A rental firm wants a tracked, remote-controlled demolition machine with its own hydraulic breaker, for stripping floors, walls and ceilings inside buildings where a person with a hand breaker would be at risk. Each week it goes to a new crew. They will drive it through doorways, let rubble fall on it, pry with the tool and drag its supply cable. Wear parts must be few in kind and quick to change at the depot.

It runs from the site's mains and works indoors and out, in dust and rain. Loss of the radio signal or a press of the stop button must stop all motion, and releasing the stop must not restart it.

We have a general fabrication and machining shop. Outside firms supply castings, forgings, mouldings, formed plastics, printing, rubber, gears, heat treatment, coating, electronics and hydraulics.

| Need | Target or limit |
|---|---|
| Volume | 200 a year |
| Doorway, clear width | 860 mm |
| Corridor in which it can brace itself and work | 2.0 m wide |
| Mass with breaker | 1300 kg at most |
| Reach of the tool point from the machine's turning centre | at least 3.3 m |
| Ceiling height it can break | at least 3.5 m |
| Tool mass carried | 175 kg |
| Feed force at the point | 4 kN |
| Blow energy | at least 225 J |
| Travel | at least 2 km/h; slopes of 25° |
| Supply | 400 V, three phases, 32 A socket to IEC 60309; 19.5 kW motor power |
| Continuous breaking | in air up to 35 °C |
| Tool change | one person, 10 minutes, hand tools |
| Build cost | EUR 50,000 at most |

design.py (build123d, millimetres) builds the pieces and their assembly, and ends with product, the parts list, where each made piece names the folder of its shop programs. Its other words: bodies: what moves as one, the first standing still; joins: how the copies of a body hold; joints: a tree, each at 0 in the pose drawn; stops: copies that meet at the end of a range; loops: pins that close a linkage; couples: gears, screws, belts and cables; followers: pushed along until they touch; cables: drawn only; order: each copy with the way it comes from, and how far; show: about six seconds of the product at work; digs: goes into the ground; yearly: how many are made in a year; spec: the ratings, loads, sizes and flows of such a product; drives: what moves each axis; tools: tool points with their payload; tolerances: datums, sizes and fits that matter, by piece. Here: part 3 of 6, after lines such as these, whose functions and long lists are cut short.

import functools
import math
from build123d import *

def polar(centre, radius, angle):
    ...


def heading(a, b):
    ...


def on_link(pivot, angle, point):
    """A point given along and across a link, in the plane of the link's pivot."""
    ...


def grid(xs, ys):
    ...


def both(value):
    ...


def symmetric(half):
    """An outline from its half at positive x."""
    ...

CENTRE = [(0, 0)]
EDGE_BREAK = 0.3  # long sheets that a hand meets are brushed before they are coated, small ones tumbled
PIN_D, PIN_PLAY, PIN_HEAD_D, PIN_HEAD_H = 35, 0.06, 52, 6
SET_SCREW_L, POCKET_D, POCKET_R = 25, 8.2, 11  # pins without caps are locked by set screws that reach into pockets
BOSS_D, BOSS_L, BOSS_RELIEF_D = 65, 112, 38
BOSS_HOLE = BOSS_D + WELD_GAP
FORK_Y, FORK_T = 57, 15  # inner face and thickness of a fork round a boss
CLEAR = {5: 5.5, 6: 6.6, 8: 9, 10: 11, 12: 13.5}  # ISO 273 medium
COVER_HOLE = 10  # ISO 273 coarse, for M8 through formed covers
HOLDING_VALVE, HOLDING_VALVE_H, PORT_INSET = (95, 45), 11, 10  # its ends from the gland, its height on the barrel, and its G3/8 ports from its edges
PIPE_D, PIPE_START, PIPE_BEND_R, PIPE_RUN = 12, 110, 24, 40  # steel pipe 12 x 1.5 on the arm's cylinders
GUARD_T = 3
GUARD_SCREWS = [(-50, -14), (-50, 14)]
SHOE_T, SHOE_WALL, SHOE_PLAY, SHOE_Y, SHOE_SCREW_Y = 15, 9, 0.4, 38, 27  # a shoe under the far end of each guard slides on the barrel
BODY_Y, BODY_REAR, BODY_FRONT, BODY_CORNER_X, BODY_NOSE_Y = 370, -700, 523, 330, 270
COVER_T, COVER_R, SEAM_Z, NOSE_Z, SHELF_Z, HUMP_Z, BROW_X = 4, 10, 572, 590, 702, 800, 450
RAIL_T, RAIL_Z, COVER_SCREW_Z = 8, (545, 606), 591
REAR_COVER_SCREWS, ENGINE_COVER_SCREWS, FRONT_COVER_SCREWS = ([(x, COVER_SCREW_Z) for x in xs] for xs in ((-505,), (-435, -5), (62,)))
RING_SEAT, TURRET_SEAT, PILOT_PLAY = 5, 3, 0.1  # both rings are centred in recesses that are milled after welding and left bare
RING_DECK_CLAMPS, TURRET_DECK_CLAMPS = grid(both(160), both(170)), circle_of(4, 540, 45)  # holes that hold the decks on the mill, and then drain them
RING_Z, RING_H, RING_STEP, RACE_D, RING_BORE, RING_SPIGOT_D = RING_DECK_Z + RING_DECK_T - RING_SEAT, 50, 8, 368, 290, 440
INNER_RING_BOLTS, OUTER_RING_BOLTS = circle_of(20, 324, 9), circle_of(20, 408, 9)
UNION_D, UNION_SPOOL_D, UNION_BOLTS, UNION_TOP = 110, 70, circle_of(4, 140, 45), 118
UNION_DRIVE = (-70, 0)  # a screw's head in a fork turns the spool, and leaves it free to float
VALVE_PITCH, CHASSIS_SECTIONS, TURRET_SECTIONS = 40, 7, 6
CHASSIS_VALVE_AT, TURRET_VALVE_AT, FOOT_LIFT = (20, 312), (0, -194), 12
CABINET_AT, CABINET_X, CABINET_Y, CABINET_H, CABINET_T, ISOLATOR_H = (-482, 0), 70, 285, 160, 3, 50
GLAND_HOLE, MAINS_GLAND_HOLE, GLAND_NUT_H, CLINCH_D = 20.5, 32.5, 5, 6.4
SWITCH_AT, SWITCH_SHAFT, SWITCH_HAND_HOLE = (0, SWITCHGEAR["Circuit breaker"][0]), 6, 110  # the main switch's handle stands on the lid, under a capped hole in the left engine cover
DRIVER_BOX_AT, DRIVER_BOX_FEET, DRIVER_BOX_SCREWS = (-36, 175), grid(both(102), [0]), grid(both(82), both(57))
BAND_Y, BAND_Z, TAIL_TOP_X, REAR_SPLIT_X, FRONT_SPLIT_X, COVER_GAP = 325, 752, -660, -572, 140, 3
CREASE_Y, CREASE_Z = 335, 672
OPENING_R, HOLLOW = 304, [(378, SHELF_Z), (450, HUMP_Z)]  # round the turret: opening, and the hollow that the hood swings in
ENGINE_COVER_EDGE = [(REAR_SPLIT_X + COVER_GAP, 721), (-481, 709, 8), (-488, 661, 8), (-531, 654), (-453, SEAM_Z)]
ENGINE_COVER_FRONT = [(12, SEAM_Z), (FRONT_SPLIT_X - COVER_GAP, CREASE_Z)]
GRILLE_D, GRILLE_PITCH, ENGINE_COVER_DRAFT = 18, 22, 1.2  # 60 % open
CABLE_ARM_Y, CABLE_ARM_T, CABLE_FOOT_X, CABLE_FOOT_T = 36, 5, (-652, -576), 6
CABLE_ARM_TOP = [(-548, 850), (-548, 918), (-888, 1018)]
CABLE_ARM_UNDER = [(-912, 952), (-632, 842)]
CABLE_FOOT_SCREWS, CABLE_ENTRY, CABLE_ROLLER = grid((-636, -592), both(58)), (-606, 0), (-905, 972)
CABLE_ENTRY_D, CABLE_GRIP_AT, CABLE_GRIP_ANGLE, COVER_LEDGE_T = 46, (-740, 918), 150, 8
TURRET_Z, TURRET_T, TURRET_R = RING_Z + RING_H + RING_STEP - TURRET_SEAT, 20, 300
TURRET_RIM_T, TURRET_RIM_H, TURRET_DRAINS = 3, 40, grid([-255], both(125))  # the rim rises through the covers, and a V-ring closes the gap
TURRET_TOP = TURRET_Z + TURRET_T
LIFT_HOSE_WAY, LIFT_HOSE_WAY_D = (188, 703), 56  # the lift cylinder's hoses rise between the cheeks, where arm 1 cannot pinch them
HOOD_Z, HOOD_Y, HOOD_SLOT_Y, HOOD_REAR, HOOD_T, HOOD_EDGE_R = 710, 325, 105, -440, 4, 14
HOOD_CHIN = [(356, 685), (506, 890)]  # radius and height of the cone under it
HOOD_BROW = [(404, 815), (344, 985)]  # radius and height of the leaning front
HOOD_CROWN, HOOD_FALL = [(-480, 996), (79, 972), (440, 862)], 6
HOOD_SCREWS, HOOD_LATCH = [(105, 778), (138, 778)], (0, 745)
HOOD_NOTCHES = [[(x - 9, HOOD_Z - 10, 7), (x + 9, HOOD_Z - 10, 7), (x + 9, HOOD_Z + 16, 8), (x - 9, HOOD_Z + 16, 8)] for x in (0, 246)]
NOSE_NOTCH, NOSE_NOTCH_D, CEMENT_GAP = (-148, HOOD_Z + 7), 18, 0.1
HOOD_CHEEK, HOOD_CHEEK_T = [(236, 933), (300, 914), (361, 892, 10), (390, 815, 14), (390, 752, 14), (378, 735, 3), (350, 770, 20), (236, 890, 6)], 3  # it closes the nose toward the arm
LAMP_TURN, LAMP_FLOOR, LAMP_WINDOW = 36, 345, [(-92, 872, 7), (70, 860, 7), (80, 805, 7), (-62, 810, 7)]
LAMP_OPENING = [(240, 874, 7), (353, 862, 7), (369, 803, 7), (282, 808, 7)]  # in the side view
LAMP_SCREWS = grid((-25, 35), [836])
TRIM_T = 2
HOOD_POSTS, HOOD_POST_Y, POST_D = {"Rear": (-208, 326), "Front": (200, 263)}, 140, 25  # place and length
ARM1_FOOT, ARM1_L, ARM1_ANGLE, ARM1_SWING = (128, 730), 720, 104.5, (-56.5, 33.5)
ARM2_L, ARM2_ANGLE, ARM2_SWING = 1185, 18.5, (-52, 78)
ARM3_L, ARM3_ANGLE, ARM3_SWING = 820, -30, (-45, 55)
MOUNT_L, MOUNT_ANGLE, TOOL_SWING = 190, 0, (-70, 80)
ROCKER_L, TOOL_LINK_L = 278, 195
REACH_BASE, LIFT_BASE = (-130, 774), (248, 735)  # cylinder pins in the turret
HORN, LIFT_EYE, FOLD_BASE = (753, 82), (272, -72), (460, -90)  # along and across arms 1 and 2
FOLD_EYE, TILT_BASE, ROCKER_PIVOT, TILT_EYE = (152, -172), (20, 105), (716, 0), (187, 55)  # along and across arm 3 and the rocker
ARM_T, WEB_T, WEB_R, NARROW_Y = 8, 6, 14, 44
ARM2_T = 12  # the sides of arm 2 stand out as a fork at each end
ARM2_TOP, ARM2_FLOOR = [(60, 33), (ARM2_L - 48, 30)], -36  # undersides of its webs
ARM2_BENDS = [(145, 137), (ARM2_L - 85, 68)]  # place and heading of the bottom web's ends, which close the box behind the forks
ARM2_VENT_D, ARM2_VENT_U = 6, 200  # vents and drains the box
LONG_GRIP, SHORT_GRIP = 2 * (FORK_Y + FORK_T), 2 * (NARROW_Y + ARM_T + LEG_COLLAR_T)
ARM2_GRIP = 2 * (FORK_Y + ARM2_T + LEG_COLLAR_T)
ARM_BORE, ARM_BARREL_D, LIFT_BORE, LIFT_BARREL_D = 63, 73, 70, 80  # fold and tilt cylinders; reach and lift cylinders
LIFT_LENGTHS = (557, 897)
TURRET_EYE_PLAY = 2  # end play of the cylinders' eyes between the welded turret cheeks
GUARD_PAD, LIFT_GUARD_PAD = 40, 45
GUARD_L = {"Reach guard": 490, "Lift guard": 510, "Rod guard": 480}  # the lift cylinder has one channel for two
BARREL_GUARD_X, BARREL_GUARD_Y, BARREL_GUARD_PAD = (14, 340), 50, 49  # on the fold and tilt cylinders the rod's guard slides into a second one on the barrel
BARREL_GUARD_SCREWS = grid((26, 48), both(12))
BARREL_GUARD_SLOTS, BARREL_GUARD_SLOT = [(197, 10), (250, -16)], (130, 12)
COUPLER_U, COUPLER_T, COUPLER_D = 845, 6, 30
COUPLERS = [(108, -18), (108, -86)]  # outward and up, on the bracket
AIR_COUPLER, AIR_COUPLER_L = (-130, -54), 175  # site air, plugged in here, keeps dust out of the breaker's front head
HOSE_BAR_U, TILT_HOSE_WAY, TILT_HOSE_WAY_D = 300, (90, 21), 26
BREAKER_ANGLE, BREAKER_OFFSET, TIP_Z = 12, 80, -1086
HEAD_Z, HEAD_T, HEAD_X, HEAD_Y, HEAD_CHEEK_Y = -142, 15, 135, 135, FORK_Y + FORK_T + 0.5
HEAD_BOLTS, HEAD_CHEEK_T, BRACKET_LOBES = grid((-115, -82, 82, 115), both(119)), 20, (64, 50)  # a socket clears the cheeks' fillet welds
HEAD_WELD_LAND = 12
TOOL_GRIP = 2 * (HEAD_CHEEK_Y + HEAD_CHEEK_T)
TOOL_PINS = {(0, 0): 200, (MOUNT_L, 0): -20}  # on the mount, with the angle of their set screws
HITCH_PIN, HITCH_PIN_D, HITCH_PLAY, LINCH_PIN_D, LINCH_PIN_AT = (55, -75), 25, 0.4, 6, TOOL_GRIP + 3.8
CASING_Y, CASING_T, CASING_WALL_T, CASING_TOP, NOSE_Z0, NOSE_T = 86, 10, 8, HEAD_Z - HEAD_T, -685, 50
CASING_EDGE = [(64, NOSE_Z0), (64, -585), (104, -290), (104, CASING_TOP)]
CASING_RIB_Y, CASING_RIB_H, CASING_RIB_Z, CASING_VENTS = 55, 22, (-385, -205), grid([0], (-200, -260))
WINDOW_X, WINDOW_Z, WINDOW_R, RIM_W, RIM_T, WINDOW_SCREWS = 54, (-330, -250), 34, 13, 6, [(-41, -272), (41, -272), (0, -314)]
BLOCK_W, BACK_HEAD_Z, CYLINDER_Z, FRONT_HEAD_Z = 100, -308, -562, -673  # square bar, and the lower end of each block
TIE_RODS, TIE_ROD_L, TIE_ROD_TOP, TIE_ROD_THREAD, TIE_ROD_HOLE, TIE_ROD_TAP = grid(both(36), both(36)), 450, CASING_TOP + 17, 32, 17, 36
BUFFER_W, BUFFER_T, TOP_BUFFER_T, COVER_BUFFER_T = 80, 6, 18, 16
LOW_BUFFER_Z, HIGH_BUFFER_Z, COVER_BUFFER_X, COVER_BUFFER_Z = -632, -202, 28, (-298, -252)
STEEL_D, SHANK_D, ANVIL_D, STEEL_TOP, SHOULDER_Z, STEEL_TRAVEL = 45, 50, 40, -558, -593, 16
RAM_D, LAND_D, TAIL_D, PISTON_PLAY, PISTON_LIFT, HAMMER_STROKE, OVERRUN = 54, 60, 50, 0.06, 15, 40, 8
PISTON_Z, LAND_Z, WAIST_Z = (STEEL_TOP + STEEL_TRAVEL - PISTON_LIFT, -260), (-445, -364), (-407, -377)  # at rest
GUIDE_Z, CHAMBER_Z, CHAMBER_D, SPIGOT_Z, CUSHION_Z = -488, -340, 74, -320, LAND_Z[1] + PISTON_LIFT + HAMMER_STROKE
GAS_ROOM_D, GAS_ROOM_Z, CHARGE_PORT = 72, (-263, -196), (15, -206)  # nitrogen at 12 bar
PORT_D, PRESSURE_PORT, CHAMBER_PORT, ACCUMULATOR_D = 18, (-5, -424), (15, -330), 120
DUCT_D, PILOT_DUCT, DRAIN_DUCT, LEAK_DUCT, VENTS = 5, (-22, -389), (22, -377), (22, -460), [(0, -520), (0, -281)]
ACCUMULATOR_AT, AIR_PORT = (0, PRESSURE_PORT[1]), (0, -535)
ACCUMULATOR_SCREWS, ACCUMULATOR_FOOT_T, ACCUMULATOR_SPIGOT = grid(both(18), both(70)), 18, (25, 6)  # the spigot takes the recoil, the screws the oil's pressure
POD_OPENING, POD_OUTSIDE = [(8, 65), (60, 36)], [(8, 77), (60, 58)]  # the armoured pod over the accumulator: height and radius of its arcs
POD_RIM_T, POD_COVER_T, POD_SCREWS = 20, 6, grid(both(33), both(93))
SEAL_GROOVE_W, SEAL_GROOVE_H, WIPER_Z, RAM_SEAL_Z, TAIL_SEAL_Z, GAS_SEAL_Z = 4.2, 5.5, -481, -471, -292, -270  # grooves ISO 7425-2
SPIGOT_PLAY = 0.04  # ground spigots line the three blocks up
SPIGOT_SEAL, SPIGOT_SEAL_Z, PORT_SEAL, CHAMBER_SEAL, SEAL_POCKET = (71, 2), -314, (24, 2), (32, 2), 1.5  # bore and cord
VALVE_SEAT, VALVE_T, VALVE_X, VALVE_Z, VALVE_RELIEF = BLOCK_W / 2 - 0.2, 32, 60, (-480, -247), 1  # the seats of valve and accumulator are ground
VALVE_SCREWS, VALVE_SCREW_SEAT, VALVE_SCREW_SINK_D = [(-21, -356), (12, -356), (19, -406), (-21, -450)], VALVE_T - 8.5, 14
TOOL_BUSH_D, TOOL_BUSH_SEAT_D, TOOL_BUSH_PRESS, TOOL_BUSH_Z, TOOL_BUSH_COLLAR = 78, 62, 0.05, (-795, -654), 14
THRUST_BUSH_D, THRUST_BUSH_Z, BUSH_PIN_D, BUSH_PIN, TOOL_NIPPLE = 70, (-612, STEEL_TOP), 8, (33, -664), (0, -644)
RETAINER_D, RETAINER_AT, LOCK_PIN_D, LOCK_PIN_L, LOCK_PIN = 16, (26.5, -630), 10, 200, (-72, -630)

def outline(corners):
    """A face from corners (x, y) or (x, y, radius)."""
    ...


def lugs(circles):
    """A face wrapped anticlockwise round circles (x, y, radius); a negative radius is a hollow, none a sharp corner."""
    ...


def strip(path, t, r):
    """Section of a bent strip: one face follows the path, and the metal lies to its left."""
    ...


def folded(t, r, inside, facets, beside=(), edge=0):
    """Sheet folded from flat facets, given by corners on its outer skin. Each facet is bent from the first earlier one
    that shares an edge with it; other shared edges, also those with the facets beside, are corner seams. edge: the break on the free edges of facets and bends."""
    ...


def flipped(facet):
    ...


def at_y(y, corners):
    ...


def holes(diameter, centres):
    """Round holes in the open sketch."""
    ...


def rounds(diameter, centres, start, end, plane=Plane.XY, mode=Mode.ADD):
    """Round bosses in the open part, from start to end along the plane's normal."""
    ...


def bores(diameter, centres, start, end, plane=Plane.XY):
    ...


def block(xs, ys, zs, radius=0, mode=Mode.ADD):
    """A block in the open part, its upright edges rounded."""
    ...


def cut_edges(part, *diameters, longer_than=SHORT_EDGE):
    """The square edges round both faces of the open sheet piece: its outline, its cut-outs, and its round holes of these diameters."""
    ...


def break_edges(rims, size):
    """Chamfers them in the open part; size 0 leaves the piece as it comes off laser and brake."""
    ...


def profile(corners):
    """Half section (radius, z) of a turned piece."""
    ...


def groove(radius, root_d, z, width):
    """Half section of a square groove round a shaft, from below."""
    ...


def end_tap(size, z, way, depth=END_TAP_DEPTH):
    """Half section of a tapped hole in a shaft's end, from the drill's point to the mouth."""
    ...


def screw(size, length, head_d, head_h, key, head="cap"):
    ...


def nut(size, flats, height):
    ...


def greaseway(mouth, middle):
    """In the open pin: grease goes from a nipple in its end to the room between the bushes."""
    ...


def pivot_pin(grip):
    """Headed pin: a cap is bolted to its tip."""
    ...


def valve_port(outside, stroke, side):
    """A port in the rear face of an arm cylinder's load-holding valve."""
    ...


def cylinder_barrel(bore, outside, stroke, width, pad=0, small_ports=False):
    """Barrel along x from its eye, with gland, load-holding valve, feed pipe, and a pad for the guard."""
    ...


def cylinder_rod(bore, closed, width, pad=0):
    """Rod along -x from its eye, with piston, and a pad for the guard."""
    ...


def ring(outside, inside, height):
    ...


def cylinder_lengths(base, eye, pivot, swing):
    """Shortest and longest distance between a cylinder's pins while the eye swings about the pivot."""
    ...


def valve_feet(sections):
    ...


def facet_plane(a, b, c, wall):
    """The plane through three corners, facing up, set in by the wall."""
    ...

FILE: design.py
@functools.cache
def engine_cover_body(wall=0):
    """The right engine cover as a solid that runs on past its trim lines; with a wall, the room under it."""
    lean, floor = heading(*HOLLOW), SEAM_Z - 25
    (r0, z0), (r1, z1) = (polar(polar(p, wall, lean - 90), run, lean) for p, run in zip(HOLLOW, (-70, 40)))
    with BuildPart() as hump:
        block((REAR_SPLIT_X - 25, 0), (wall - BODY_Y, 25), (CREASE_Z - 12, HUMP_Z - wall))
        split(bisect_by=facet_plane((0, -BODY_Y, BAND_Z), (1, -BODY_Y, BAND_Z), (0, -BAND_Y, HUMP_Z), wall), keep=Keep.BOTTOM)
        split(bisect_by=facet_plane((-283, -BODY_Y, BAND_Z), (-205, -BODY_Y, SHELF_Z - 20), (-280, -BAND_Y, HUMP_Z), wall), keep=Keep.BOTTOM)
        revolve(profile([(0, z0), (r0, z0), (r1, z1), (0, z1)]), Axis.Z, mode=Mode.SUBTRACT)
        fillet([e for e in hump.edges() if e.center().Z > CREASE_Z - 11 and e.center().Y < 24 and e.center().X > REAR_SPLIT_X - 24], HOOD_EDGE_R - wall)
    with BuildPart() as part:
        inset = wall * math.tan(math.radians(heading((-BODY_Y, CREASE_Z), (-CREASE_Y, SHELF_Z))) / 2)
        drop = wall * math.tan(math.radians(90 - heading((-BODY_Y, CREASE_Z), (-CREASE_Y, SHELF_Z))) / 2)
        shoulder = [(inset - CREASE_Y, SHELF_Z - wall, HOOD_EDGE_R - wall), (wall - BODY_Y, CREASE_Z - drop, HOOD_EDGE_R - wall)]
        extrude(Plane.YZ.offset(REAR_SPLIT_X - 25) * outline([(25, floor), (25, SHELF_Z - wall), *shoulder, (wall - BODY_Y, floor)]), FRONT_SPLIT_X - REAR_SPLIT_X + 50)
        add(hump.part)
    return part.part


@functools.cache
def make_right_engine_cover():
    with BuildPart() as part:
        add(engine_cover_body())
        add(engine_cover_body(HOOD_T), mode=Mode.SUBTRACT)
        trim = [*ENGINE_COVER_EDGE, *ENGINE_COVER_FRONT, (ENGINE_COVER_FRONT[1][0], HUMP_Z + 10), (ENGINE_COVER_EDGE[0][0], HUMP_Z + 10)]
        extrude(Plane.XZ * outline(trim), BODY_Y + 10, mode=Mode.INTERSECT)
        split(bisect_by=Plane(Pos(0, -0.5, SHELF_Z) * Rot(90 + ENGINE_COVER_DRAFT, 0, 0)))
        bores(2 * OPENING_R, CENTRE, SEAM_Z, HUMP_Z)
        bores(COVER_HOLE, ENGINE_COVER_SCREWS, BAND_Y, BODY_Y + 1, Plane.XZ)
    return part.part


def mirrored(shape):
    with BuildPart() as part:
        add(shape.mirror(Plane.XZ))
    return part.part


def make_left_engine_cover():
    with BuildPart() as part:
        add(mirrored(make_right_engine_cover()))
        bores(SWITCH_HAND_HOLE, [on_link(CABINET_AT, 0, SWITCH_AT)], HUMP_Z - HOOD_T, HUMP_Z)
    return part.part


def make_cable_arm_foot():
    with BuildPart() as part:
        block(CABLE_FOOT_X, both(74), (0, CABLE_FOOT_T), 8)
        bores(CLEAR[8], CABLE_FOOT_SCREWS, 0, CABLE_FOOT_T)
        bores(CABLE_ENTRY_D, [CABLE_ENTRY], 0, CABLE_FOOT_T)
    return part.part


LIGHT_ANGLE = heading(*CABLE_ARM_UNDER)
LIGHT_SCREWS = [(50, 10), (250, 10)]
ANTENNA = Plane(Pos(CABLE_ARM_TOP[1][0], 0, CABLE_ARM_TOP[1][1]) * Rot(0, -heading(CABLE_ARM_TOP[2], CABLE_ARM_TOP[1]), 0) * Pos(-58, 0, 0))


def make_cable_arm_side(edge=EDGE_BREAK):
    foot = HUMP_Z + CABLE_FOOT_T
    with BuildPart() as part:
        with BuildSketch():
            add(outline([(CABLE_FOOT_X[0] + 5, foot), (CABLE_FOOT_X[1] - 3, foot), *[(*p, 10) for p in CABLE_ARM_TOP], (-930, 985, 12), (*CABLE_ARM_UNDER[0], 8), (*CABLE_ARM_UNDER[1], 8)]))
            holes(CLEAR[8], [CABLE_ROLLER])
            holes(5, [on_link(CABLE_ARM_UNDER[0], LIGHT_ANGLE, p) for p in LIGHT_SCREWS])
        extrude(amount=CABLE_ARM_T)
        break_edges(cut_edges(part), edge)
    return part.part


def make_cable_arm_back(edge=EDGE_BREAK):
    with BuildPart() as part:
        extrude(Plane.XZ * strip(CABLE_ARM_TOP, CABLE_ARM_T, 6), CABLE_ARM_Y, both=True)
        bores(GLAND_HOLE, CENTRE, -CABLE_ARM_T - 1, 1, ANTENNA)
        break_edges(cut_edges(part), edge)
    return part.part


def make_cable_grip_plate():
    with BuildPart() as part:
        block(both(CABLE_ARM_Y), both(25), (0, CABINET_T))
        bores(MAINS_GLAND_HOLE, CENTRE, 0, CABINET_T)
    return part.part


def grommet(hole, thickness):
    half = [(hole / 2, thickness / 2), (hole / 2 + 1.5, thickness / 2), (hole / 2 + 1.5, thickness / 2 + 2, 1), (hole / 2 - 3, thickness / 2 + 2, 1)]
    with BuildPart() as part:
        revolve(profile(half + flipped(half)[::-1]), Axis.Z)
    return part.part


def make_cable_grommet():
    return grommet(CABLE_ENTRY_D, CABLE_FOOT_T)


def make_cable_saddle():
    half = [(10, CABLE_ARM_Y - 1), (9, CABLE_ARM_Y), *end_tap(8, CABLE_ARM_Y, -1, 20)[::-1]]
    with BuildPart() as part:
        revolve(profile(half + flipped(half)[::-1]), Axis.Z)
    return part.part


def make_status_light():
    with BuildPart() as part:
        block((18, 292), (2, 18), (0, 7), 4)
        bores(CLEAR[5], LIGHT_SCREWS, 0, 7)
    return part.part


def make_radio_antenna():
    with BuildPart() as part:
        with BuildSketch():
            RectangleRounded(96, 70, 22)
        extrude(amount=28, taper=20)
        fillet(part.edges().group_by(Axis.Z)[-1], 8)
        rounds(20, CENTRE, -10, 0)
    return part.part


def make_stop_button():
    with BuildPart() as part:
        revolve(profile([(0, -40), (11, -40), (11, -8), (11.7, -COVER_T - 0.1), (11.1, -COVER_T - 0.1), (11.1, 0), (15, 0), (15, 10), (20, 12), (20, 22, 6), (0, 24)]), Axis.Z)
    return part.part


def make_mains_plug():
    with BuildPart() as part:
        revolve(profile([(0, -36), (28.5, -36), (28.5, 0), (36, 0), (36, 50, 20), (24, 105), (19, 108), (19, 130), (0, 130)]), Axis.Z)
    return part.part


def make_mains_coupler():
    with BuildPart() as part:
        revolve(profile([(0, -36), (28.5, -36), (28.5, 0), (41, 0), (41, -18), (38, -20), (38, -70), (0, -70)]), Axis.Z)
        block((36.5, 56), both(16), (-22, 18), 3)
        rounds(76, [(0, 48)], 40, 56, Plane.YZ)
    return part.part


def make_mains_coupler_grip():
    with BuildPart() as part:
        revolve(profile([(0, -70), (36, -70), (34, -100, 20), (24, -145), (19, -148), (19, -168), (0, -168)]), Axis.Z)
    return part.part


def make_cable_tag():
    with BuildPart() as part:
        block((-20, 108), (-108, 20), (0, 1), 6)
        bores(30, CENTRE, 0, 1)
    return part.part


def make_turret_deck():
    with BuildPart() as part:
        with BuildSketch():
            Circle(TURRET_R)
            holes(UNION_SPOOL_D + 4, CENTRE)
            holes(10, [UNION_DRIVE])
            holes(12, TURRET_DRAINS)
            holes(CLEAR[6], TURRET_DECK_CLAMPS)
            holes(CLEAR[12], OUTER_RING_BOLTS)
            holes(8, [on_link(TURRET_VALVE_AT, 0, p) for p in valve_feet(TURRET_SECTIONS)] + [on_link(DRIVER_BOX_AT, 0, p) for p in DRIVER_BOX_FEET])
        extrude(amount=TURRET_T)
        bores(RING_SPIGOT_D + PILOT_PLAY, CENTRE, 0, TURRET_SEAT)
    return part.part


def make_turret_rim():
    return ring(2 * TURRET_R, 2 * (TURRET_R - TURRET_RIM_T), TURRET_RIM_H)


def v_ring(bore, width, height):
    """It is stretched over a shaft, and its lip is drawn as far into the face at z = 0 as this bends it back."""
    r = bore / 2
    with BuildPart() as part:
        revolve(profile([(r + width * u, height * v) for u, v in ((0, 1), (0, 0.4), (0.85, -0.14), (1, -0.14), (1, -0.06), (0.35, 0.45), (1, 0.45), (0.6, 1))]), Axis.Z)
    return part.part


def make_turret_seal():
    return v_ring(2 * TURRET_R, 15, 20)


def make_union_seal():
    return v_ring(UNION_SPOOL_D, 6, 9)


def make_turret_cheek(edge=EDGE_BREAK):
    with BuildPart() as part:
        with BuildSketch():
            add(lugs([(-240, TURRET_TOP), (280, TURRET_TOP), (*LIFT_BASE, 38), (*ARM1_FOOT, 60), (*REACH_BASE, 42)]))
            holes(PIN_D, [LIFT_BASE, ARM1_FOOT, REACH_BASE])
            with Locations((-10, 715)):
                RectangleRounded(130, 76, 25, mode=Mode.SUBTRACT)
            holes(LIFT_HOSE_WAY_D, [LIFT_HOSE_WAY])
        extrude(amount=FORK_T)
        break_edges(cut_edges(part, LIFT_HOSE_WAY_D), edge)
    return part.part


def make_cheek_grommet():
    return grommet(LIFT_HOSE_WAY_D, FORK_T)


def make_hood_bracket():
    y = HOOD_Y - HOOD_T
    with BuildPart() as part:
        extrude(Plane.YZ * strip([(253, TURRET_TOP), (253, HOOD_Z), (y, HOOD_Z), (y, 795)], RAIL_T, 10), 150, both=True)
        bores(8, symmetric(HOOD_SCREWS) + [HOOD_LATCH], -y, RAIL_T - y, Plane.XZ)
    return part.part


def make_rear_hood_post():
    return ring(POST_D, POST_D - 5, HOOD_POSTS["Rear"][1])


def make_front_hood_post():
    return ring(POST_D, POST_D - 5, HOOD_POSTS["Front"][1])


def make_hood_buffer():
    with BuildPart() as part:
        revolve(profile([(0, 0), (POST_D / 2 - 0.4, 0), (POST_D / 2 - 0.4, -20), (16, -20), (16, 8, 11), (0, 8)]), Axis.Z)
    return part.part


def make_hood_bridge(edge=EDGE_BREAK):
    with BuildPart() as part:
        extrude(Plane.XZ * strip([(-392, 977), (HOOD_REAR, 952), (HOOD_REAR, 818), (-362, HOOD_Z + 2), (-270, HOOD_Z + 2), (-270, TURRET_TOP)], COVER_T, COVER_R), HOOD_SLOT_Y - 1.5, both=True)
        break_edges(cut_edges(part), edge)
    return part.part


@functools.cache
def hood_body(wall=0):
    """The right hood as a solid that runs on past its trim lines; with a wall, the room inside it."""
    inner, floor = 25 - HOOD_SLOT_Y, HOOD_CHIN[0][1]
    chin, brow = ([(r - wall / math.sin(math.radians(heading(*line))), z) for r, z in line] for line in (HOOD_CHIN, HOOD_BROW))
    knee = (HOOD_BROW[0][0] - wall, HOOD_BROW[0][1] - wall * math.tan(math.radians(heading(*HOOD_BROW) - 90) / 2))
    crown = Pos(0, -HOOD_SLOT_Y, 1000) * Rot(HOOD_FALL, 0, 0) * Pos(0, 0, -1000) * Plane.XZ.location
    arc = Edge.make_three_point_arc(*HOOD_CROWN)
    with BuildPart() as part:
        block((-500, 500), (wall - HOOD_Y, inner), (floor, 1050))
        for corners in (((HOOD_REAR, -HOOD_SLOT_Y, 800), (HOOD_REAR + 8, -220, 800), (HOOD_REAR + 0.5, -HOOD_SLOT_Y, 950)),
                        ((HOOD_REAR + 8, -200, 850), (-305, -HOOD_Y, 850), (-304, -HOOD_Y, 950)),
                        ((HOOD_REAR, -HOOD_SLOT_Y, 952), (-340, -HOOD_SLOT_Y, 1004), (-325, -260, 992)),
                        ((-290, -HOOD_Y, 925), (180, -HOOD_Y, 886), (-300, -272, 985))):
            split(bisect_by=facet_plane(*corners, wall), keep=Keep.BOTTOM)
        rounds(2 * (arc.radius - wall), [(arc.arc_center.X, arc.arc_center.Y)], -400, 600, Plane(crown), Mode.INTERSECT)
        revolve(Rot(0, 0, 90) * profile([*chin, (700, chin[1][1]), (700, floor)]), Axis.Z, mode=Mode.SUBTRACT)
        revolve(Rot(0, 0, -90) * profile([(knee[0], floor), knee, brow[1], (700, brow[1][1]), (700, floor)]), Axis.Z, 90, mode=Mode.SUBTRACT)
        fillet([e for e in part.edges() if e.center().Z > floor + 1 and e.center().Y < inner - 1], HOOD_EDGE_R - wall)
    return part.part


LAMP = Plane.XZ.rotated((0, 0, 90 - LAMP_TURN))


@functools.cache
def make_right_hood():
    with BuildPart() as part:
        add(hood_body())
        add(hood_body(HOOD_T), mode=Mode.SUBTRACT)
        block((-500, 500), (-HOOD_Y - 10, -HOOD_SLOT_Y), (HOOD_Z, 1050), mode=Mode.INTERSECT)
        for corners in (LAMP_OPENING, *HOOD_NOTCHES):
            extrude(Plane.XZ * outline(corners), HOOD_Y, mode=Mode.SUBTRACT)
        bores(COVER_HOLE, HOOD_SCREWS + [HOOD_LATCH], HOOD_Y - 10, HOOD_Y + 1, Plane.XZ)
        bores(NOSE_NOTCH_D, [NOSE_NOTCH], 0, HOOD_BROW[0][0], Plane.YZ)
    return part.part


def make_left_hood():
    return mirrored(make_right_hood())


def make_hood_cheek():
    with BuildPart() as part:
        extrude(outline(HOOD_CHEEK), HOOD_CHEEK_T)
    return part.part


def make_hood_guard_frame(edge=EDGE_BREAK):
    with BuildPart() as part:
        with BuildSketch():
            add(outline([(-298, 892, 3), (-298, 876, 3), (-215, 760, 10), (190, 760, 6), (230, 812, 6), (182, 864, 6)]))
            holes(CLEAR[8], HOOD_SCREWS)
        extrude(amount=TRIM_T)
        break_edges(cut_edges(part), edge)
    return part.part


def make_hood_side_panel(edge=EDGE_BREAK):
    with BuildPart() as part:
        with BuildSketch():
            add(outline([(-300, 879, 3), (-221, 768, 8), (62, 768, 6), (88, 796, 6), (160, 796, 6), (186, 822, 6), (160, 852, 6)]))
        extrude(amount=TRIM_T)
        break_edges(cut_edges(part), edge)
    return part.part


@functools.cache
def make_right_lamp_bezel():
    window = lambda grow, depth: LAMP.offset(depth) * Face(outline(LAMP_WINDOW).outer_wire().offset_2d(grow))
    with BuildPart() as part:
        add(Solid.extrude(Plane.XZ * Face(outline(LAMP_OPENING).outer_wire().offset_2d(-0.4)), (0, -HOOD_Y, 0)) & hood_body())
        add(Solid.extrude(window(20, LAMP_FLOOR - 4), LAMP.z_dir * 100) & hood_body(HOOD_T + 0.08))
        add(hood_body(HOOD_T + 3), mode=Mode.SUBTRACT)
        add(Solid.extrude(window(-0.4, LAMP_FLOOR - 4), LAMP.z_dir * 100) & hood_body(HOOD_T + 0.08))
        extrude(window(-4, LAMP_FLOOR), 100, dir=LAMP.z_dir, mode=Mode.SUBTRACT)
        bores(CLEAR[5], LAMP_SCREWS, LAMP_FLOOR - 4, LAMP_FLOOR, LAMP)
        bores(10, [(5, 836)], LAMP_FLOOR - 4, LAMP_FLOOR, LAMP)
    return part.part


def make_left_lamp_bezel():
    return mirrored(make_right_lamp_bezel())


def make_headlight():
    with BuildPart() as part:
        block(both(54), both(18), (0, 30), 6)
        rounds(26, grid((-34, 0, 34), [0]), 30, 34)
        for x in both(17):
            block((x - 1.5, x + 1.5), both(18), (30, 42))
        bores(5, grid(both(30), [0]), 0, 12)
    return part.part


ARM2_FOOT = polar(ARM1_FOOT, ARM1_L, ARM1_ANGLE)
ARM3_FOOT = polar(ARM2_FOOT, ARM2_L, ARM2_ANGLE)
WRIST = polar(ARM3_FOOT, ARM3_L, ARM3_ANGLE)
MOUNT_PIN = polar(WRIST, MOUNT_L, MOUNT_ANGLE)
ROCKER_FOOT = on_link(ARM3_FOOT, ARM3_ANGLE, ROCKER_PIVOT)
DIAGONAL = math.dist(ROCKER_FOOT, MOUNT_PIN)
ROCKER_ANGLE = heading(ROCKER_FOOT, MOUNT_PIN) + math.degrees(math.acos((ROCKER_L ** 2 + DIAGONAL ** 2 - TOOL_LINK_L ** 2) / (2 * ROCKER_L * DIAGONAL)))
ROCKER_TIP = polar(ROCKER_FOOT, ROCKER_L, ROCKER_ANGLE)
REACH_PINS = (REACH_BASE, on_link(ARM1_FOOT, ARM1_ANGLE, HORN))
LIFT_PINS = (LIFT_BASE, on_link(ARM2_FOOT, ARM2_ANGLE, LIFT_EYE))
FOLD_PINS = (on_link(ARM2_FOOT, ARM2_ANGLE, FOLD_BASE), on_link(ARM3_FOOT, ARM3_ANGLE, FOLD_EYE))
TILT_PINS = (on_link(ARM3_FOOT, ARM3_ANGLE, TILT_BASE), on_link(ROCKER_FOOT, ROCKER_ANGLE, TILT_EYE))
REACH_LENGTHS = cylinder_lengths(*REACH_PINS, ARM1_FOOT, ARM1_SWING)
FOLD_LENGTHS = cylinder_lengths(*FOLD_PINS, ARM3_FOOT, ARM3_SWING)
TILT_LENGTHS = (550, 863)


def make_arm_1_side(edge=EDGE_BREAK):
    with BuildPart() as part:
        with BuildSketch():
            add(lugs([(0, 0, 43), (230, -23, 40), (600, -23, 40), (ARM1_L, 0, 44), (*HORN, 36), (625, 135, -80), (250, 15, 40)]))
            holes(BOSS_HOLE, [(0, 0), (ARM1_L, 0)])
            holes(PIN_D, [HORN])
        extrude(amount=ARM_T)
        break_edges(cut_edges(part), edge)
    return part.part


def web(path, half_width, edge):
    with BuildPart() as part:
        extrude(strip(path, WEB_T, WEB_R), 2 * half_width)
        break_edges(cut_edges(part), edge)
    return part.part


def make_arm_1_front_web(edge=EDGE_BREAK):  # set back between the sides, where the lift cylinder comes close
    return web([(5, -39), (ARM1_L - 5, -39)], NARROW_Y, edge)


def make_arm_1_back_web(edge=EDGE_BREAK):
    return web([(0, BOSS_D / 2 + 0.2), (ARM1_L, BOSS_D / 2 + 0.2)], NARROW_Y, edge)


def make_hose_bar():
    with BuildPart() as part:
        extrude(strip([(-52, 0), (-52, -50), (52, -50), (52, 0)], 4, 6), 22)
    return part.part


def make_arm_2_side(edge=EDGE_BREAK):
    with BuildPart() as part:
        with BuildSketch():
            add(lugs([(0, 0, 44), (95, -254, -200), (*LIFT_EYE, 37), (*FOLD_BASE, 37), (640, -255, -200), (ARM2_L, 0, 40)]))
            holes(PIN_D, [(0, 0), LIFT_EYE, FOLD_BASE, (ARM2_L, 0)])
            with Locations((365, -58)):
                SlotOverall(100, 28, mode=Mode.SUBTRACT)
        extrude(amount=ARM2_T)
        break_edges(cut_edges(part), edge)
    return part.part


def make_arm_2_top_web(edge=EDGE_BREAK):
    return web(ARM2_TOP, FORK_Y, edge)


def make_arm_2_bottom_web(edge=EDGE_BREAK):
    bends, tips = [(u, ARM2_FLOOR) for u, _ in ARM2_BENDS], []
    for bend, (_, angle), (_, top) in zip(bends, ARM2_BENDS, ARM2_TOP):
        slant = math.radians(angle)  # the inner edge of each end meets the top web and leaves a groove for the weld
        tips.append(polar(bend, (top - ARM2_FLOOR - WEB_T * abs(math.cos(slant))) / math.sin(slant), angle))
    with BuildPart() as part:
        add(web([tips[0], *bends, tips[1]], FORK_Y, edge))
        bores(ARM2_VENT_D, [(ARM2_VENT_U, FORK_Y)], 0, -ARM2_FLOOR, Plane.XZ)
    return part.part


def make_coupler_bracket():
    with BuildPart() as part:
        with BuildSketch():
            add(outline([(FORK_Y + ARM2_T, 42), (FORK_Y + ARM2_T, -125, 10), (145, -125, 20), (145, 42)]))
            holes(COUPLER_D + 0.5, COUPLERS)
            holes(TILT_HOSE_WAY_D, [TILT_HOSE_WAY])
            holes(12, [(-AIR_COUPLER[0], AIR_COUPLER[1])])
        extrude(amount=COUPLER_T / 2, both=True)
    return part.part


def make_hose_grommet():
    return grommet(TILT_HOSE_WAY_D, COUPLER_T)


def make_coupler_roof():
    with BuildPart() as part:
        block((COUPLER_U - 95, COUPLER_U + 150), both(148), (0, 5), 20)
    return part.part


def make_quick_coupler():
    with BuildPart() as part:
        revolve(profile([(0, -95), (13, -95), (13, -52), (9, -52), (9, -44), (14, -44), (14, -22), (11, -22), (11, -14), (COUPLER_D / 2, -14), (COUPLER_D / 2, 0), (17, 0), (17, 50), (20, 52), (20, 88),
                         (16, 90), (16, 135), (10, 137), (10, 165), (14, 165), (14, 215), (0, 215)]), Axis.Z)
        for z in (0, 140):
            with BuildSketch(Plane.XY.offset(z)):
                RegularPolygon(18, 6, major_radius=False)
            extrude(amount=16)
    return part.part


def make_spare_coupler():
    with BuildPart() as part:
        add(make_quick_coupler())
        split(bisect_by=Plane.XY.offset(90), keep=Keep.BOTTOM)
    return part.part


def make_bulkhead_nut():
    return nut(COUPLER_D, 36, 8)


def make_air_coupler():
    with BuildPart() as part:
        add(nut(8, 19, 8))
        revolve(profile([(0, -10), (6, -10), (6, 8), (8, 8), (8, 95), (10, 97), (10, 130), (5, 132), (5, 145), (7, 145), (7, AIR_COUPLER_L), (0, AIR_COUPLER_L)]), Axis.Z)
    return part.part


def make_air_elbow():
    with BuildPart() as part:
        block(both(7), (-7, 16), (0, 16), 3)
        rounds(8, CENTRE, -8, 0)
    return part.part


def make_arm_3_side(edge=EDGE_BREAK):
    with BuildPart() as part:
        with BuildSketch():
            add(lugs([(0, 0, 45), (-65, -185, -150), (*FOLD_EYE, 36), (345, -205, -158), (ROCKER_PIVOT[0], 0, 52), (ARM3_L, 0, 43), (135, 160, -90), (*TILT_BASE, 36)]))
            holes(BOSS_HOLE, [(0, 0), ROCKER_PIVOT, (ARM3_L, 0)])
            holes(PIN_D, [FOLD_EYE, TILT_BASE])
        extrude(amount=ARM_T)
        break_edges(cut_edges(part), edge)
    return part.part


def make_arm_3_top_web(edge=EDGE_BREAK):
    return web([(0, 33), (150, 46), (ARM3_L, 33)], NARROW_Y, edge)


def make_arm_3_bottom_web(edge=EDGE_BREAK):
    return web([(20, -34), (140, -100), (310, -42), (ARM3_L, -39)], NARROW_Y, edge)


def make_rocker(edge=EDGE_BREAK):
    with BuildPart() as part:
        with BuildSketch():
            add(lugs([(0, 0, 38), (ROCKER_L / 2, -125, -146), (ROCKER_L, 0, 38), (185, -10, 106), (115, -15, 106)]))
            holes(PIN_D, [(0, 0), TILT_EYE, (ROCKER_L, 0)])
        extrude(amount=FORK_T)
        break_edges(cut_edges(part), edge)
    return part.part


def make_tool_link_plate():
    waist = [(65, -64, -40), (TOOL_LINK_L - 65, -64, -40)]
    with BuildPart() as part:
        with BuildSketch():
            add(lugs([(0, 0, 43), *waist, (TOOL_LINK_L, 0, 43), *flipped(waist)[::-1]]))
            holes(BOSS_HOLE, [(0, 0), (TOOL_LINK_L, 0)])
        extrude(amount=12)
    return part.part


def make_tool_mount_cheek():
    with BuildPart() as part:
        with BuildSketch():
            add(lugs([(0, 0, 37), (*HITCH_PIN, 28), (MOUNT_L, 0, 37), (148, 72, -35), (95, 42, 18)]))
            holes(PIN_D, TOOL_PINS)
            holes(HITCH_PIN_D, [HITCH_PIN])
        extrude(amount=FORK_T)
        for point, angle in TOOL_PINS.items():
            bores(8, CENTRE, 0, 38, Plane((*point, FORK_T / 2), z_dir=polar((0, 0), 1, angle)))
    return part.part


def make_tool_mount_bridge():
    with BuildPart() as part:
        block(both(30), both(FORK_Y), both(15))
    return part.part


def make_long_pin():
    return pivot_pin(LONG_GRIP)


def make_arm_2_pin():
    return pivot_pin(ARM2_GRIP)


def make_short_pin():
    return pivot_pin(SHORT_GRIP)


def guard(half_width, depth, start, length, edge):
    """A channel over a cylinder's rod, screwed to the rod's head and to a shoe."""
    head = [(-start, -depth, 8), (-start, -22, 5), (-36, -22, 5)] if start else [(-36, -depth, 5)]
    side = at_y(-half_width, [(-36, 0), (-length, 0), (-length, -16), (SHOE_T + 2 - length, -16), (45 - length, -depth, 8), *head])
    with BuildPart() as part:
        add(folded(GUARD_T, 4, (-100, 0, -10), [side[:2] + flipped(side[:2])[::-1], side, flipped(side)]))
        bores(CLEAR[8], GUARD_SCREWS, -GUARD_T, 0)
        bores(CLEAR[5], shoe_screws(length), -GUARD_T, 0)
        break_edges(cut_edges(part), edge)
    return part.part


def shoe_screws(length):
    return grid([SHOE_T / 2 - length], both(SHOE_SCREW_Y))


def make_reach_guard(edge=EDGE_BREAK):
    return guard(42.5, 26, None, GUARD_L["Reach guard"], edge)


def make_lift_guard(edge=EDGE_BREAK):
    return guard(48, 78, 95, GUARD_L["Lift guard"], edge)


def make_rod_guard(edge=EDGE_BREAK):
    return guard(42.5, 72, 48, GUARD_L["Rod guard"], edge)


def make_barrel_guard(edge=EDGE_BREAK):
    (start, end), top = BARREL_GUARD_X, BARREL_GUARD_PAD + GUARD_T
    side = at_y(-BARREL_GUARD_Y, [(start, top), (end, top), (end, -32, 8), (140, -32, 60), (70, -16, 40), (28, 36, 8), (start, 37)])
    with BuildPart() as part:
        add(folded(GUARD_T, 4, (100, 0, 0), [side[:2] + flipped(side[:2])[::-1], side, flipped(side)]))
        with BuildSketch(Plane.XZ), Locations(*BARREL_GUARD_SLOTS):
            SlotOverall(*BARREL_GUARD_SLOT)
        extrude(amount=BARREL_GUARD_Y, both=True, mode=Mode.SUBTRACT)
        bores(CLEAR[8], BARREL_GUARD_SCREWS, BARREL_GUARD_PAD, top)
        break_edges(cut_edges(part), edge)
    return part.part


def guard_shoe(barrel, pad):
    """It reaches round the barrel past its middle, and its gap passes over the rod."""
    with BuildPart() as part:
        with BuildSketch():
            Circle(barrel / 2 + SHOE_WALL)
            add(outline(symmetric([(SHOE_Y, 0), (SHOE_Y, pad, 5)])))
            add(outline(symmetric([(barrel, -20), (barrel, pad)])), mode=Mode.INTERSECT)
            holes(barrel + SHOE_PLAY, CENTRE)
        extrude(amount=SHOE_T)
        bores(5, grid(both(SHOE_SCREW_Y), [SHOE_T / 2]), -pad, 0, Plane.XZ)
    return part.part


def make_wide_guard_shoe():
    return guard_shoe(LIFT_BARREL_D, LIFT_GUARD_PAD)


def make_narrow_guard_shoe():
    return guard_shoe(ARM_BARREL_D, GUARD_PAD)


def make_reach_cylinder_barrel():
    return cylinder_barrel(LIFT_BORE, LIFT_BARREL_D, REACH_LENGTHS[1] - REACH_LENGTHS[0], 2 * FORK_Y - TURRET_EYE_PLAY)


def make_reach_cylinder_rod():
    return cylinder_rod(LIFT_BORE, REACH_LENGTHS[0], 2 * NARROW_Y - 1, LIFT_GUARD_PAD)


def make_lift_cylinder_barrel():
    return cylinder_barrel(LIFT_BORE, LIFT_BARREL_D, LIFT_LENGTHS[1] - LIFT_LENGTHS[0], 2 * FORK_Y - TURRET_EYE_PLAY)


def make_lift_cylinder_rod():
    return cylinder_rod(LIFT_BORE, LIFT_LENGTHS[0], 2 * FORK_Y - 1, LIFT_GUARD_PAD)


def make_fold_cylinder_barrel():
    return cylinder_barrel(ARM_BORE, ARM_BARREL_D, FOLD_LENGTHS[1] - FOLD_LENGTHS[0], 2 * FORK_Y - 1, BARREL_GUARD_PAD)


def make_fold_cylinder_rod():
    return cylinder_rod(ARM_BORE, FOLD_LENGTHS[0], 2 * NARROW_Y - 1, GUARD_PAD)


def make_tilt_cylinder_barrel():
    """Two bent pipes lead its ports out over the sides of arm 3, where the guards leave no room for a hose."""
    stroke = TILT_LENGTHS[1] - TILT_LENGTHS[0]
    with BuildPart() as part:
        add(cylinder_barrel(ARM_BORE, ARM_BARREL_D, stroke, 2 * NARROW_Y - 1, BARREL_GUARD_PAD))
        for side in (-1, 1):
            x, y, z = valve_port(ARM_BARREL_D, stroke, side)
            bend = x + HOLDING_VALVE[0] - HOLDING_VALVE[1] + PIPE_RUN
            rounds(PIPE_D, [(y, z), (y + 2 * side * PIPE_BEND_R, z)], x, bend, Plane.YZ)
            rounds(2 * PORT_INSET, [(y + 2 * side * PIPE_BEND_R, z)], x, bend - PIPE_RUN, Plane.YZ)
            with BuildSketch(Plane.YZ.offset(bend)), Locations((y, z)):
                Circle(PIPE_D / 2)
            revolve(axis=Axis((bend, y + side * PIPE_BEND_R, z), (0, 0, side)), revolution_arc=180)
    return part.part


def make_tilt_cylinder_rod():
    return cylinder_rod(ARM_BORE, TILT_LENGTHS[0], 2 * FORK_Y - 1, GUARD_PAD)

MOUNT_ON_BRACKET = Pos(-BREAKER_OFFSET, 0) * Rot(0, 0, MOUNT_ANGLE - BREAKER_ANGLE)
BRACKET_PINS = [on_link((-BREAKER_OFFSET, 0), MOUNT_ANGLE - BREAKER_ANGLE, p) for p in (*TOOL_PINS, HITCH_PIN)]


def make_tool_pin():
    r, end = (PIN_D - PIN_PLAY) / 2, TOOL_GRIP / 2
    half = [(r, end - 2), (r - 1, end), (0, end)]
    with BuildPart() as part:
        revolve(profile(half + flipped(half)[::-1]), Axis.Z)
        greaseway(end, 0)
        bores(POCKET_D, grid([0], both(FORK_Y + FORK_T / 2)), POCKET_R, PIN_D, Plane.YZ)
    return part.part


def make_hitch_pin():
    r, tip = (HITCH_PIN_D - HITCH_PLAY) / 2, -LINCH_PIN_AT - 12
    with BuildPart() as part:
        revolve(profile([(0, tip), (r - 3, tip), (r, tip + 5), (r, 0), (17, 0), (17, 6), (15, 8), (0, 8)]), Axis.Z)
        bores(LINCH_PIN_D + 0.5, [(0, -LINCH_PIN_AT)], *both(HITCH_PIN_D), Plane.YZ)
    return part.part


def make_linch_pin():
    r = HITCH_PIN_D / 2
    with BuildPart() as part:
        rounds(LINCH_PIN_D, CENTRE, r - 36, r, Plane.YZ)
        block((r - 0.2, r + 11), both(6), (-3.2, 8), 2)
        add(Pos(18 - r, 0, 3.2) * ring(42, 36, 3))  # its sprung ring, folded over the hitch pin's end
    return part.part


def make_head_bracket_cheek():
    r = (PIN_D + HITCH_PLAY) / 2
    with BuildPart() as part:
        with BuildSketch() as sketch:
            add(lugs([(5 - HEAD_X, HEAD_Z + HEAD_T), (HEAD_X - 2, HEAD_Z + HEAD_T), (*BRACKET_PINS[1], BRACKET_LOBES[1]), (32, -42, -20), (8, -42, -20), (*BRACKET_PINS[0], BRACKET_LOBES[0])]))
            add(MOUNT_ON_BRACKET * lugs([(0, 0, r), (r + 16, 70), (-r, 70)]), mode=Mode.SUBTRACT)  # seat
            add(MOUNT_ON_BRACKET * lugs([(MOUNT_L, 0, r), (MOUNT_L - 60, r + 4), (MOUNT_L - 60, -r - 4)]), mode=Mode.SUBTRACT)  # hook
            fillet([v for v in sketch.vertices() if any(abs(math.dist((v.X, v.Y), p) - lobe) < 0.01 and v.Y > p[1] + 20 for p, lobe in zip(BRACKET_PINS, BRACKET_LOBES))], 4)
            holes(HITCH_PIN_D, BRACKET_PINS[2:])
        extrude(amount=HEAD_CHEEK_T)
    return part.part


def make_head_bracket_plate():
    with BuildPart() as part:
        with BuildSketch():
            RectangleRounded(2 * HEAD_X, 2 * HEAD_Y, 12)
            holes(CLEAR[12], HEAD_BOLTS)
            holes(32, TIE_RODS)  # the nuts rise into them as the buffer gives
            with Locations((0, -HEAD_Y)):
                RectangleRounded(2 * WINDOW_X, 2 * (HEAD_Y - TOOL_GRIP / 2 - HEAD_WELD_LAND), 12, mode=Mode.SUBTRACT)
        extrude(amount=HEAD_T)
    return part.part


def make_casing_flange():
    with BuildPart() as part:
        with BuildSketch():
            add(outline(symmetric([(HEAD_X, HEAD_Y, 12), (HEAD_X, -HEAD_Y, 12), (VALVE_X + 7, -HEAD_Y, 4), (VALVE_X + 7, BLOCK_W / 2 + 12, 6)])))
            holes(12, HEAD_BOLTS)
        extrude(amount=HEAD_T)
    return part.part


def pod(arcs):
    """An oval round the accumulator and its foot."""
    (near, wide), (far, narrow) = arcs
    return lugs([(0, -near, wide), (0, near, wide), (0, far, narrow), (0, near, wide), (0, -near, wide), (0, -far, narrow)])


def make_pod_rim():
    with BuildPart() as part:
        with BuildSketch():
            add(pod(POD_OUTSIDE))
            add(pod(POD_OPENING), mode=Mode.SUBTRACT)
            holes(8, POD_SCREWS)
        extrude(amount=POD_RIM_T)
    return part.part


def make_pod_cover():
    with BuildPart() as part:
        with BuildSketch():
            add(pod(POD_OUTSIDE))
            holes(CLEAR[8], POD_SCREWS)
        extrude(amount=POD_COVER_T)
    return part.part


def casing_side(window, edge):
    front = [CASING_EDGE[0], *[(*p, 20) for p in CASING_EDGE[1:3]], CASING_EDGE[3]]
    rear = [(-p[0], *p[1:]) for p in front[:1:-1]] + [(-65, -580, 6), (-88, -600, 10), (-90, -662, 10), (-64, -678, 4), (-64, NOSE_Z0)]
    notch = [(WINDOW_X, CASING_TOP), (WINDOW_X, COVER_BUFFER_Z[1], 6), (COVER_BUFFER_X + 2, COVER_BUFFER_Z[1], 4), (COVER_BUFFER_X + 2, COVER_BUFFER_Z[0] - 2, 8)]
    with BuildPart() as part:
        with BuildSketch():
            add(outline(front + (symmetric(notch) if window else []) + rear))
            holes(LOCK_PIN_D, [LOCK_PIN])
            if window:
                holes(8, WINDOW_SCREWS)
            else:
                add(Pos(*ACCUMULATOR_AT) * pod(POD_OPENING), mode=Mode.SUBTRACT)
        extrude(amount=CASING_T)
        break_edges(cut_edges(part), edge)
    return part.part


def make_casing_window_side(edge=EDGE_BREAK):
    return casing_side(True, edge)


def make_casing_plain_side(edge=EDGE_BREAK):
    return casing_side(False, edge)


def casing_wall(openings, edge):
    with BuildPart() as part:
        extrude(Plane.XZ * strip(CASING_EDGE, CASING_WALL_T, 20), CASING_Y, both=True)
        for diameter, centre in openings:
            bores(diameter, [centre], 0, HEAD_X, Plane.YZ)
        break_edges(cut_edges(part, *(diameter for diameter, _ in openings)), edge)
    return part.part


def make_casing_front_wall(edge=EDGE_BREAK):
    return casing_wall([(10, RETAINER_AT), (22, TOOL_NIPPLE), *((12, centre) for centre in CASING_VENTS)], edge)  # lets in a drift and the grease gun, and stops the retainer


def make_casing_rear_wall(edge=EDGE_BREAK):
    return casing_wall([(RETAINER_D + 10, (-RETAINER_AT[0], RETAINER_AT[1]))], edge)  # the retainer floats in it with the mechanism


def make_casing_rib():
    (low, high), knee = CASING_RIB_Z, CASING_EDGE[2]
    foot = polar(knee, knee[1] - low, heading(knee, CASING_EDGE[1]))
    with BuildPart() as part:
        with BuildSketch():
            add(outline([(knee[0], high), knee, foot, (foot[0] + CASING_RIB_H + 4, low + 25, 20), (knee[0] + CASING_RIB_H, high - 40, 60)]))
        extrude(amount=CASING_T)
    return part.part


def make_window_rim():
    x, z = WINDOW_X + RIM_W, WINDOW_Z[0]
    outside, inside = symmetric([(x, CASING_TOP), (x, z - RIM_W, WINDOW_R + RIM_W)]), symmetric([(WINDOW_X, CASING_TOP), (WINDOW_X, z, WINDOW_R)])
    with BuildPart() as part:
        with BuildSketch():
            add(outline(outside + inside[::-1]))
        extrude(amount=RIM_T)
    return part.part


def make_window_cover():
    with BuildPart() as part:
        with BuildSketch():
            add(outline(symmetric([(WINDOW_X - 1, WINDOW_Z[0] + 1, WINDOW_R - 1), (WINDOW_X - 1, WINDOW_Z[1], 4)])))
            holes(CLEAR[8], WINDOW_SCREWS)
        extrude(amount=RIM_T)
    return part.part


def make_casing_nose():
    with BuildPart() as part:
        with BuildSketch():
            RectangleRounded(134, 2 * (CASING_Y + CASING_T + 3), 6)
            holes(TOOL_BUSH_D + 4, CENTRE)
        extrude(amount=NOSE_T)
    return part.part


def make_top_buffer():
    with BuildPart() as part:
        block(both(BLOCK_W / 2), both(22), (0, TOP_BUFFER_T), 8)
    return part.part


def make_bottom_buffer():
    with BuildPart() as part:
        with BuildSketch():
            RectangleRounded(BLOCK_W + 10, BLOCK_W + 10, 6)
            holes(TOOL_BUSH_D + 0.5, CENTRE)
        extrude(amount=FRONT_HEAD_Z - NOSE_Z0)
    return part.part


def square_pad(thickness, radius=0):
    with BuildPart() as part:
        block(both(BUFFER_W / 2), both(BUFFER_W / 2), (0, thickness), radius)
    return part.part


def make_side_buffer():
    return square_pad(BUFFER_T, 6)


def make_end_buffer():
    with BuildPart() as part:
        block(both(BLOCK_W / 2), (LOW_BUFFER_Z - BUFFER_W / 2, LOW_BUFFER_Z + BUFFER_W / 2), (0, BUFFER_T), 6)
        bores(22, [RETAINER_AT, TOOL_NIPPLE], 0, BUFFER_T)
    return part.part


def make_cover_buffer():
    with BuildPart() as part:
        block(both(COVER_BUFFER_X), COVER_BUFFER_Z, (0, COVER_BUFFER_T), 6)
    return part.part


def make_side_packer():
    return square_pad(CASING_Y - BLOCK_W / 2 - BUFFER_T)


def make_end_packer():
    return square_pad(CASING_EDGE[3][0] - CASING_WALL_T - BLOCK_W / 2 - BUFFER_T)


def seal_groove(bore, z):
    return groove(bore / 2, bore + 2 * SEAL_GROOVE_H, z, SEAL_GROOVE_W)


def make_back_head():
    """The upper land runs into an oil cushion at the end of an overrun; a vented groove parts the oil seal from the gas seal."""
    r, cushion, spigot, (gas_low, gas_high) = TAIL_D / 2, LAND_D / 2 + 0.1, (CHAMBER_D - SPIGOT_PLAY) / 2, GAS_ROOM_Z
    with BuildPart() as part:
        block(both(BLOCK_W / 2), both(BLOCK_W / 2), (BACK_HEAD_Z, CASING_TOP))
        revolve(profile([(0, BACK_HEAD_Z), (0, SPIGOT_Z), (spigot - 0.6, SPIGOT_Z), (spigot, SPIGOT_Z + 1), *groove(spigot, SPIGOT_SEAL[0], SPIGOT_SEAL_Z, 3.2), (spigot, BACK_HEAD_Z)]), Axis.Z)
        revolve(profile([(0, SPIGOT_Z), (cushion + 2.4, SPIGOT_Z), (cushion + 2.4, CUSHION_Z), (cushion, CUSHION_Z), (cushion, CUSHION_Z + OVERRUN), (r, CUSHION_Z + OVERRUN),
                         *seal_groove(TAIL_D, TAIL_SEAL_Z), *groove(r, TAIL_D + 4, VENTS[1][1], DUCT_D + 1), *seal_groove(TAIL_D, GAS_SEAL_Z),
                         *groove(r, GAS_ROOM_D, (gas_low + gas_high) / 2, gas_high - gas_low), (r, gas_high + 2), (0, gas_high + 2)]), Axis.Z, mode=Mode.SUBTRACT)
        bores(10, [CHARGE_PORT], 0, BLOCK_W / 2, Plane.XZ)
        bores(DUCT_D, VENTS[1:], -BLOCK_W / 2, 0, Plane.XZ)
        bores(TIE_ROD_HOLE, TIE_RODS, BACK_HEAD_Z, CASING_TOP)
    return part.part


def make_breaker_cylinder():
    ram, land, chamber, recess, (spigot, reach) = RAM_D / 2, LAND_D / 2, CHAMBER_D / 2, THRUST_BUSH_D / 2, ACCUMULATOR_SPIGOT
    duct_groove = lambda r, duct: groove(r, 2 * r + 6, duct[1], DUCT_D + 1)
    with BuildPart() as part:
        block(both(BLOCK_W / 2), both(VALVE_SEAT), (CYLINDER_Z, BACK_HEAD_Z))
        revolve(profile([(0, CYLINDER_Z), (recess, CYLINDER_Z), (recess, THRUST_BUSH_Z[1]), (ram + 4, THRUST_BUSH_Z[1]), (ram + 4, GUIDE_Z - 4), (ram, GUIDE_Z),
                         *seal_groove(RAM_D, WIPER_Z), *seal_groove(RAM_D, RAM_SEAL_Z), *duct_groove(ram, LEAK_DUCT), (ram, LAND_Z[0]), (land, LAND_Z[0]),
                         *groove(land, LAND_D + 12, PRESSURE_PORT[1], PORT_D + 2), *duct_groove(land, PILOT_DUCT), *duct_groove(land, DRAIN_DUCT),
                         (land, CHAMBER_Z), (chamber, CHAMBER_Z), (chamber, BACK_HEAD_Z - 3), (chamber + 1, BACK_HEAD_Z), (0, BACK_HEAD_Z)]), Axis.Z, mode=Mode.SUBTRACT)
        bores(TIE_ROD_HOLE, TIE_RODS, CYLINDER_Z, BACK_HEAD_Z)
        bores(8, [*VALVE_SCREWS, AIR_PORT], VALVE_SEAT - 16, VALVE_SEAT, Plane.XZ)
        bores(PORT_D, [PRESSURE_PORT, CHAMBER_PORT], 0, VALVE_SEAT, Plane.XZ)
        bores(DUCT_D, [PILOT_DUCT, DRAIN_DUCT, LEAK_DUCT, AIR_PORT], 0, VALVE_SEAT, Plane.XZ)
        bores(DUCT_D, VENTS[:1], -BLOCK_W / 2, 0, Plane.XZ)
        bores(spigot, [ACCUMULATOR_AT], -VALVE_SEAT, 2 * reach - VALVE_SEAT, Plane.XZ)  # the drill's point opens into the pressure groove
        add(Solid.make_cone(spigot / 2, 0, 0.3 * spigot, Plane((0, VALVE_SEAT - 2 * reach, ACCUMULATOR_AT[1]), z_dir=(0, -1, 0))), mode=Mode.SUBTRACT)
        bores(8, [on_link(ACCUMULATOR_AT, 0, p) for p in ACCUMULATOR_SCREWS], -VALVE_SEAT, 16 - VALVE_SEAT, Plane.XZ)
    return part.part


def make_front_head():
    r, seat, thrust, mouth = SHANK_D / 2 + 1, TOOL_BUSH_SEAT_D / 2, THRUST_BUSH_D / 2, TOOL_BUSH_Z[0] + TOOL_BUSH_COLLAR
    with BuildPart() as part:
        block(both(BLOCK_W / 2), both(BLOCK_W / 2), (FRONT_HEAD_Z, CYLINDER_Z))
        revolve(profile([(0, mouth), (TOOL_BUSH_D / 2 - 0.5, mouth), (TOOL_BUSH_D / 2, mouth + 0.5), (TOOL_BUSH_D / 2, FRONT_HEAD_Z), (0, FRONT_HEAD_Z)]), Axis.Z)
        revolve(profile([(0, mouth), (seat + 1, mouth), (seat, mouth + 1), (seat, TOOL_BUSH_Z[1]), (r, TOOL_BUSH_Z[1]), (r, THRUST_BUSH_Z[0]), (thrust, THRUST_BUSH_Z[0]),
                         (thrust, CYLINDER_Z - 1), (thrust + 1, CYLINDER_Z), (0, CYLINDER_Z)]), Axis.Z, mode=Mode.SUBTRACT)
        bores(16, TIE_RODS, CYLINDER_Z - TIE_ROD_TAP, CYLINDER_Z)
        bores(RETAINER_D, [RETAINER_AT], *both(BLOCK_W), Plane.YZ)
        bores(BUSH_PIN_D, [BUSH_PIN], *both(BLOCK_W), Plane.XZ)
        bores(8, [TOOL_NIPPLE], 0, BLOCK_W, Plane.YZ)  # chisel paste goes to the room between the bushes
    return part.part


def make_breaker_piston():
    (low, high), (ram, land, tail) = PISTON_Z, ((d - PISTON_PLAY) / 2 for d in (RAM_D, LAND_D, TAIL_D))
    with BuildPart() as part:
        revolve(profile([(0, low), (ram - 1.5, low), (ram, low + 4), (ram, LAND_Z[0]), (land, LAND_Z[0]), *groove(land, LAND_D - 6, sum(WAIST_Z) / 2, WAIST_Z[1] - WAIST_Z[0]),
                         (land, LAND_Z[1]), (tail, LAND_Z[1]), (tail, high - 4), (tail - 1.5, high), (0, high)]), Axis.Z)
    return part.part


def o_ring(bore, cord):
    with BuildPart() as part:
        Torus((bore + cord) / 2, cord / 2)
    return part.part


def rod_seal(bore):
    """A slide ring and the rubber ring that presses it on, which the groove squeezes by 0.7."""
    half = [((bore - PISTON_PLAY) / 2, 1.9), (bore / 2 + 2.5, 1.9), (bore / 2 + SEAL_GROOVE_H + 0.7, 1.4, 1.2)]
    with BuildPart() as part:
        revolve(profile(half + flipped(half)[::-1]), Axis.Z)
    return part.part


def make_piston_seal():
    return rod_seal(RAM_D)


def make_piston_wiper():
    return rod_seal(RAM_D)


def make_tail_seal():
    return rod_seal(TAIL_D)


def make_gas_seal():
    return rod_seal(TAIL_D)


def make_spigot_seal():
    return o_ring(*SPIGOT_SEAL)


def make_port_seal():
    return o_ring(*PORT_SEAL)


def make_chamber_seal():
    return o_ring(*CHAMBER_SEAL)


def make_charging_plug():
    return screw(10, 12, 17, 7, 6)
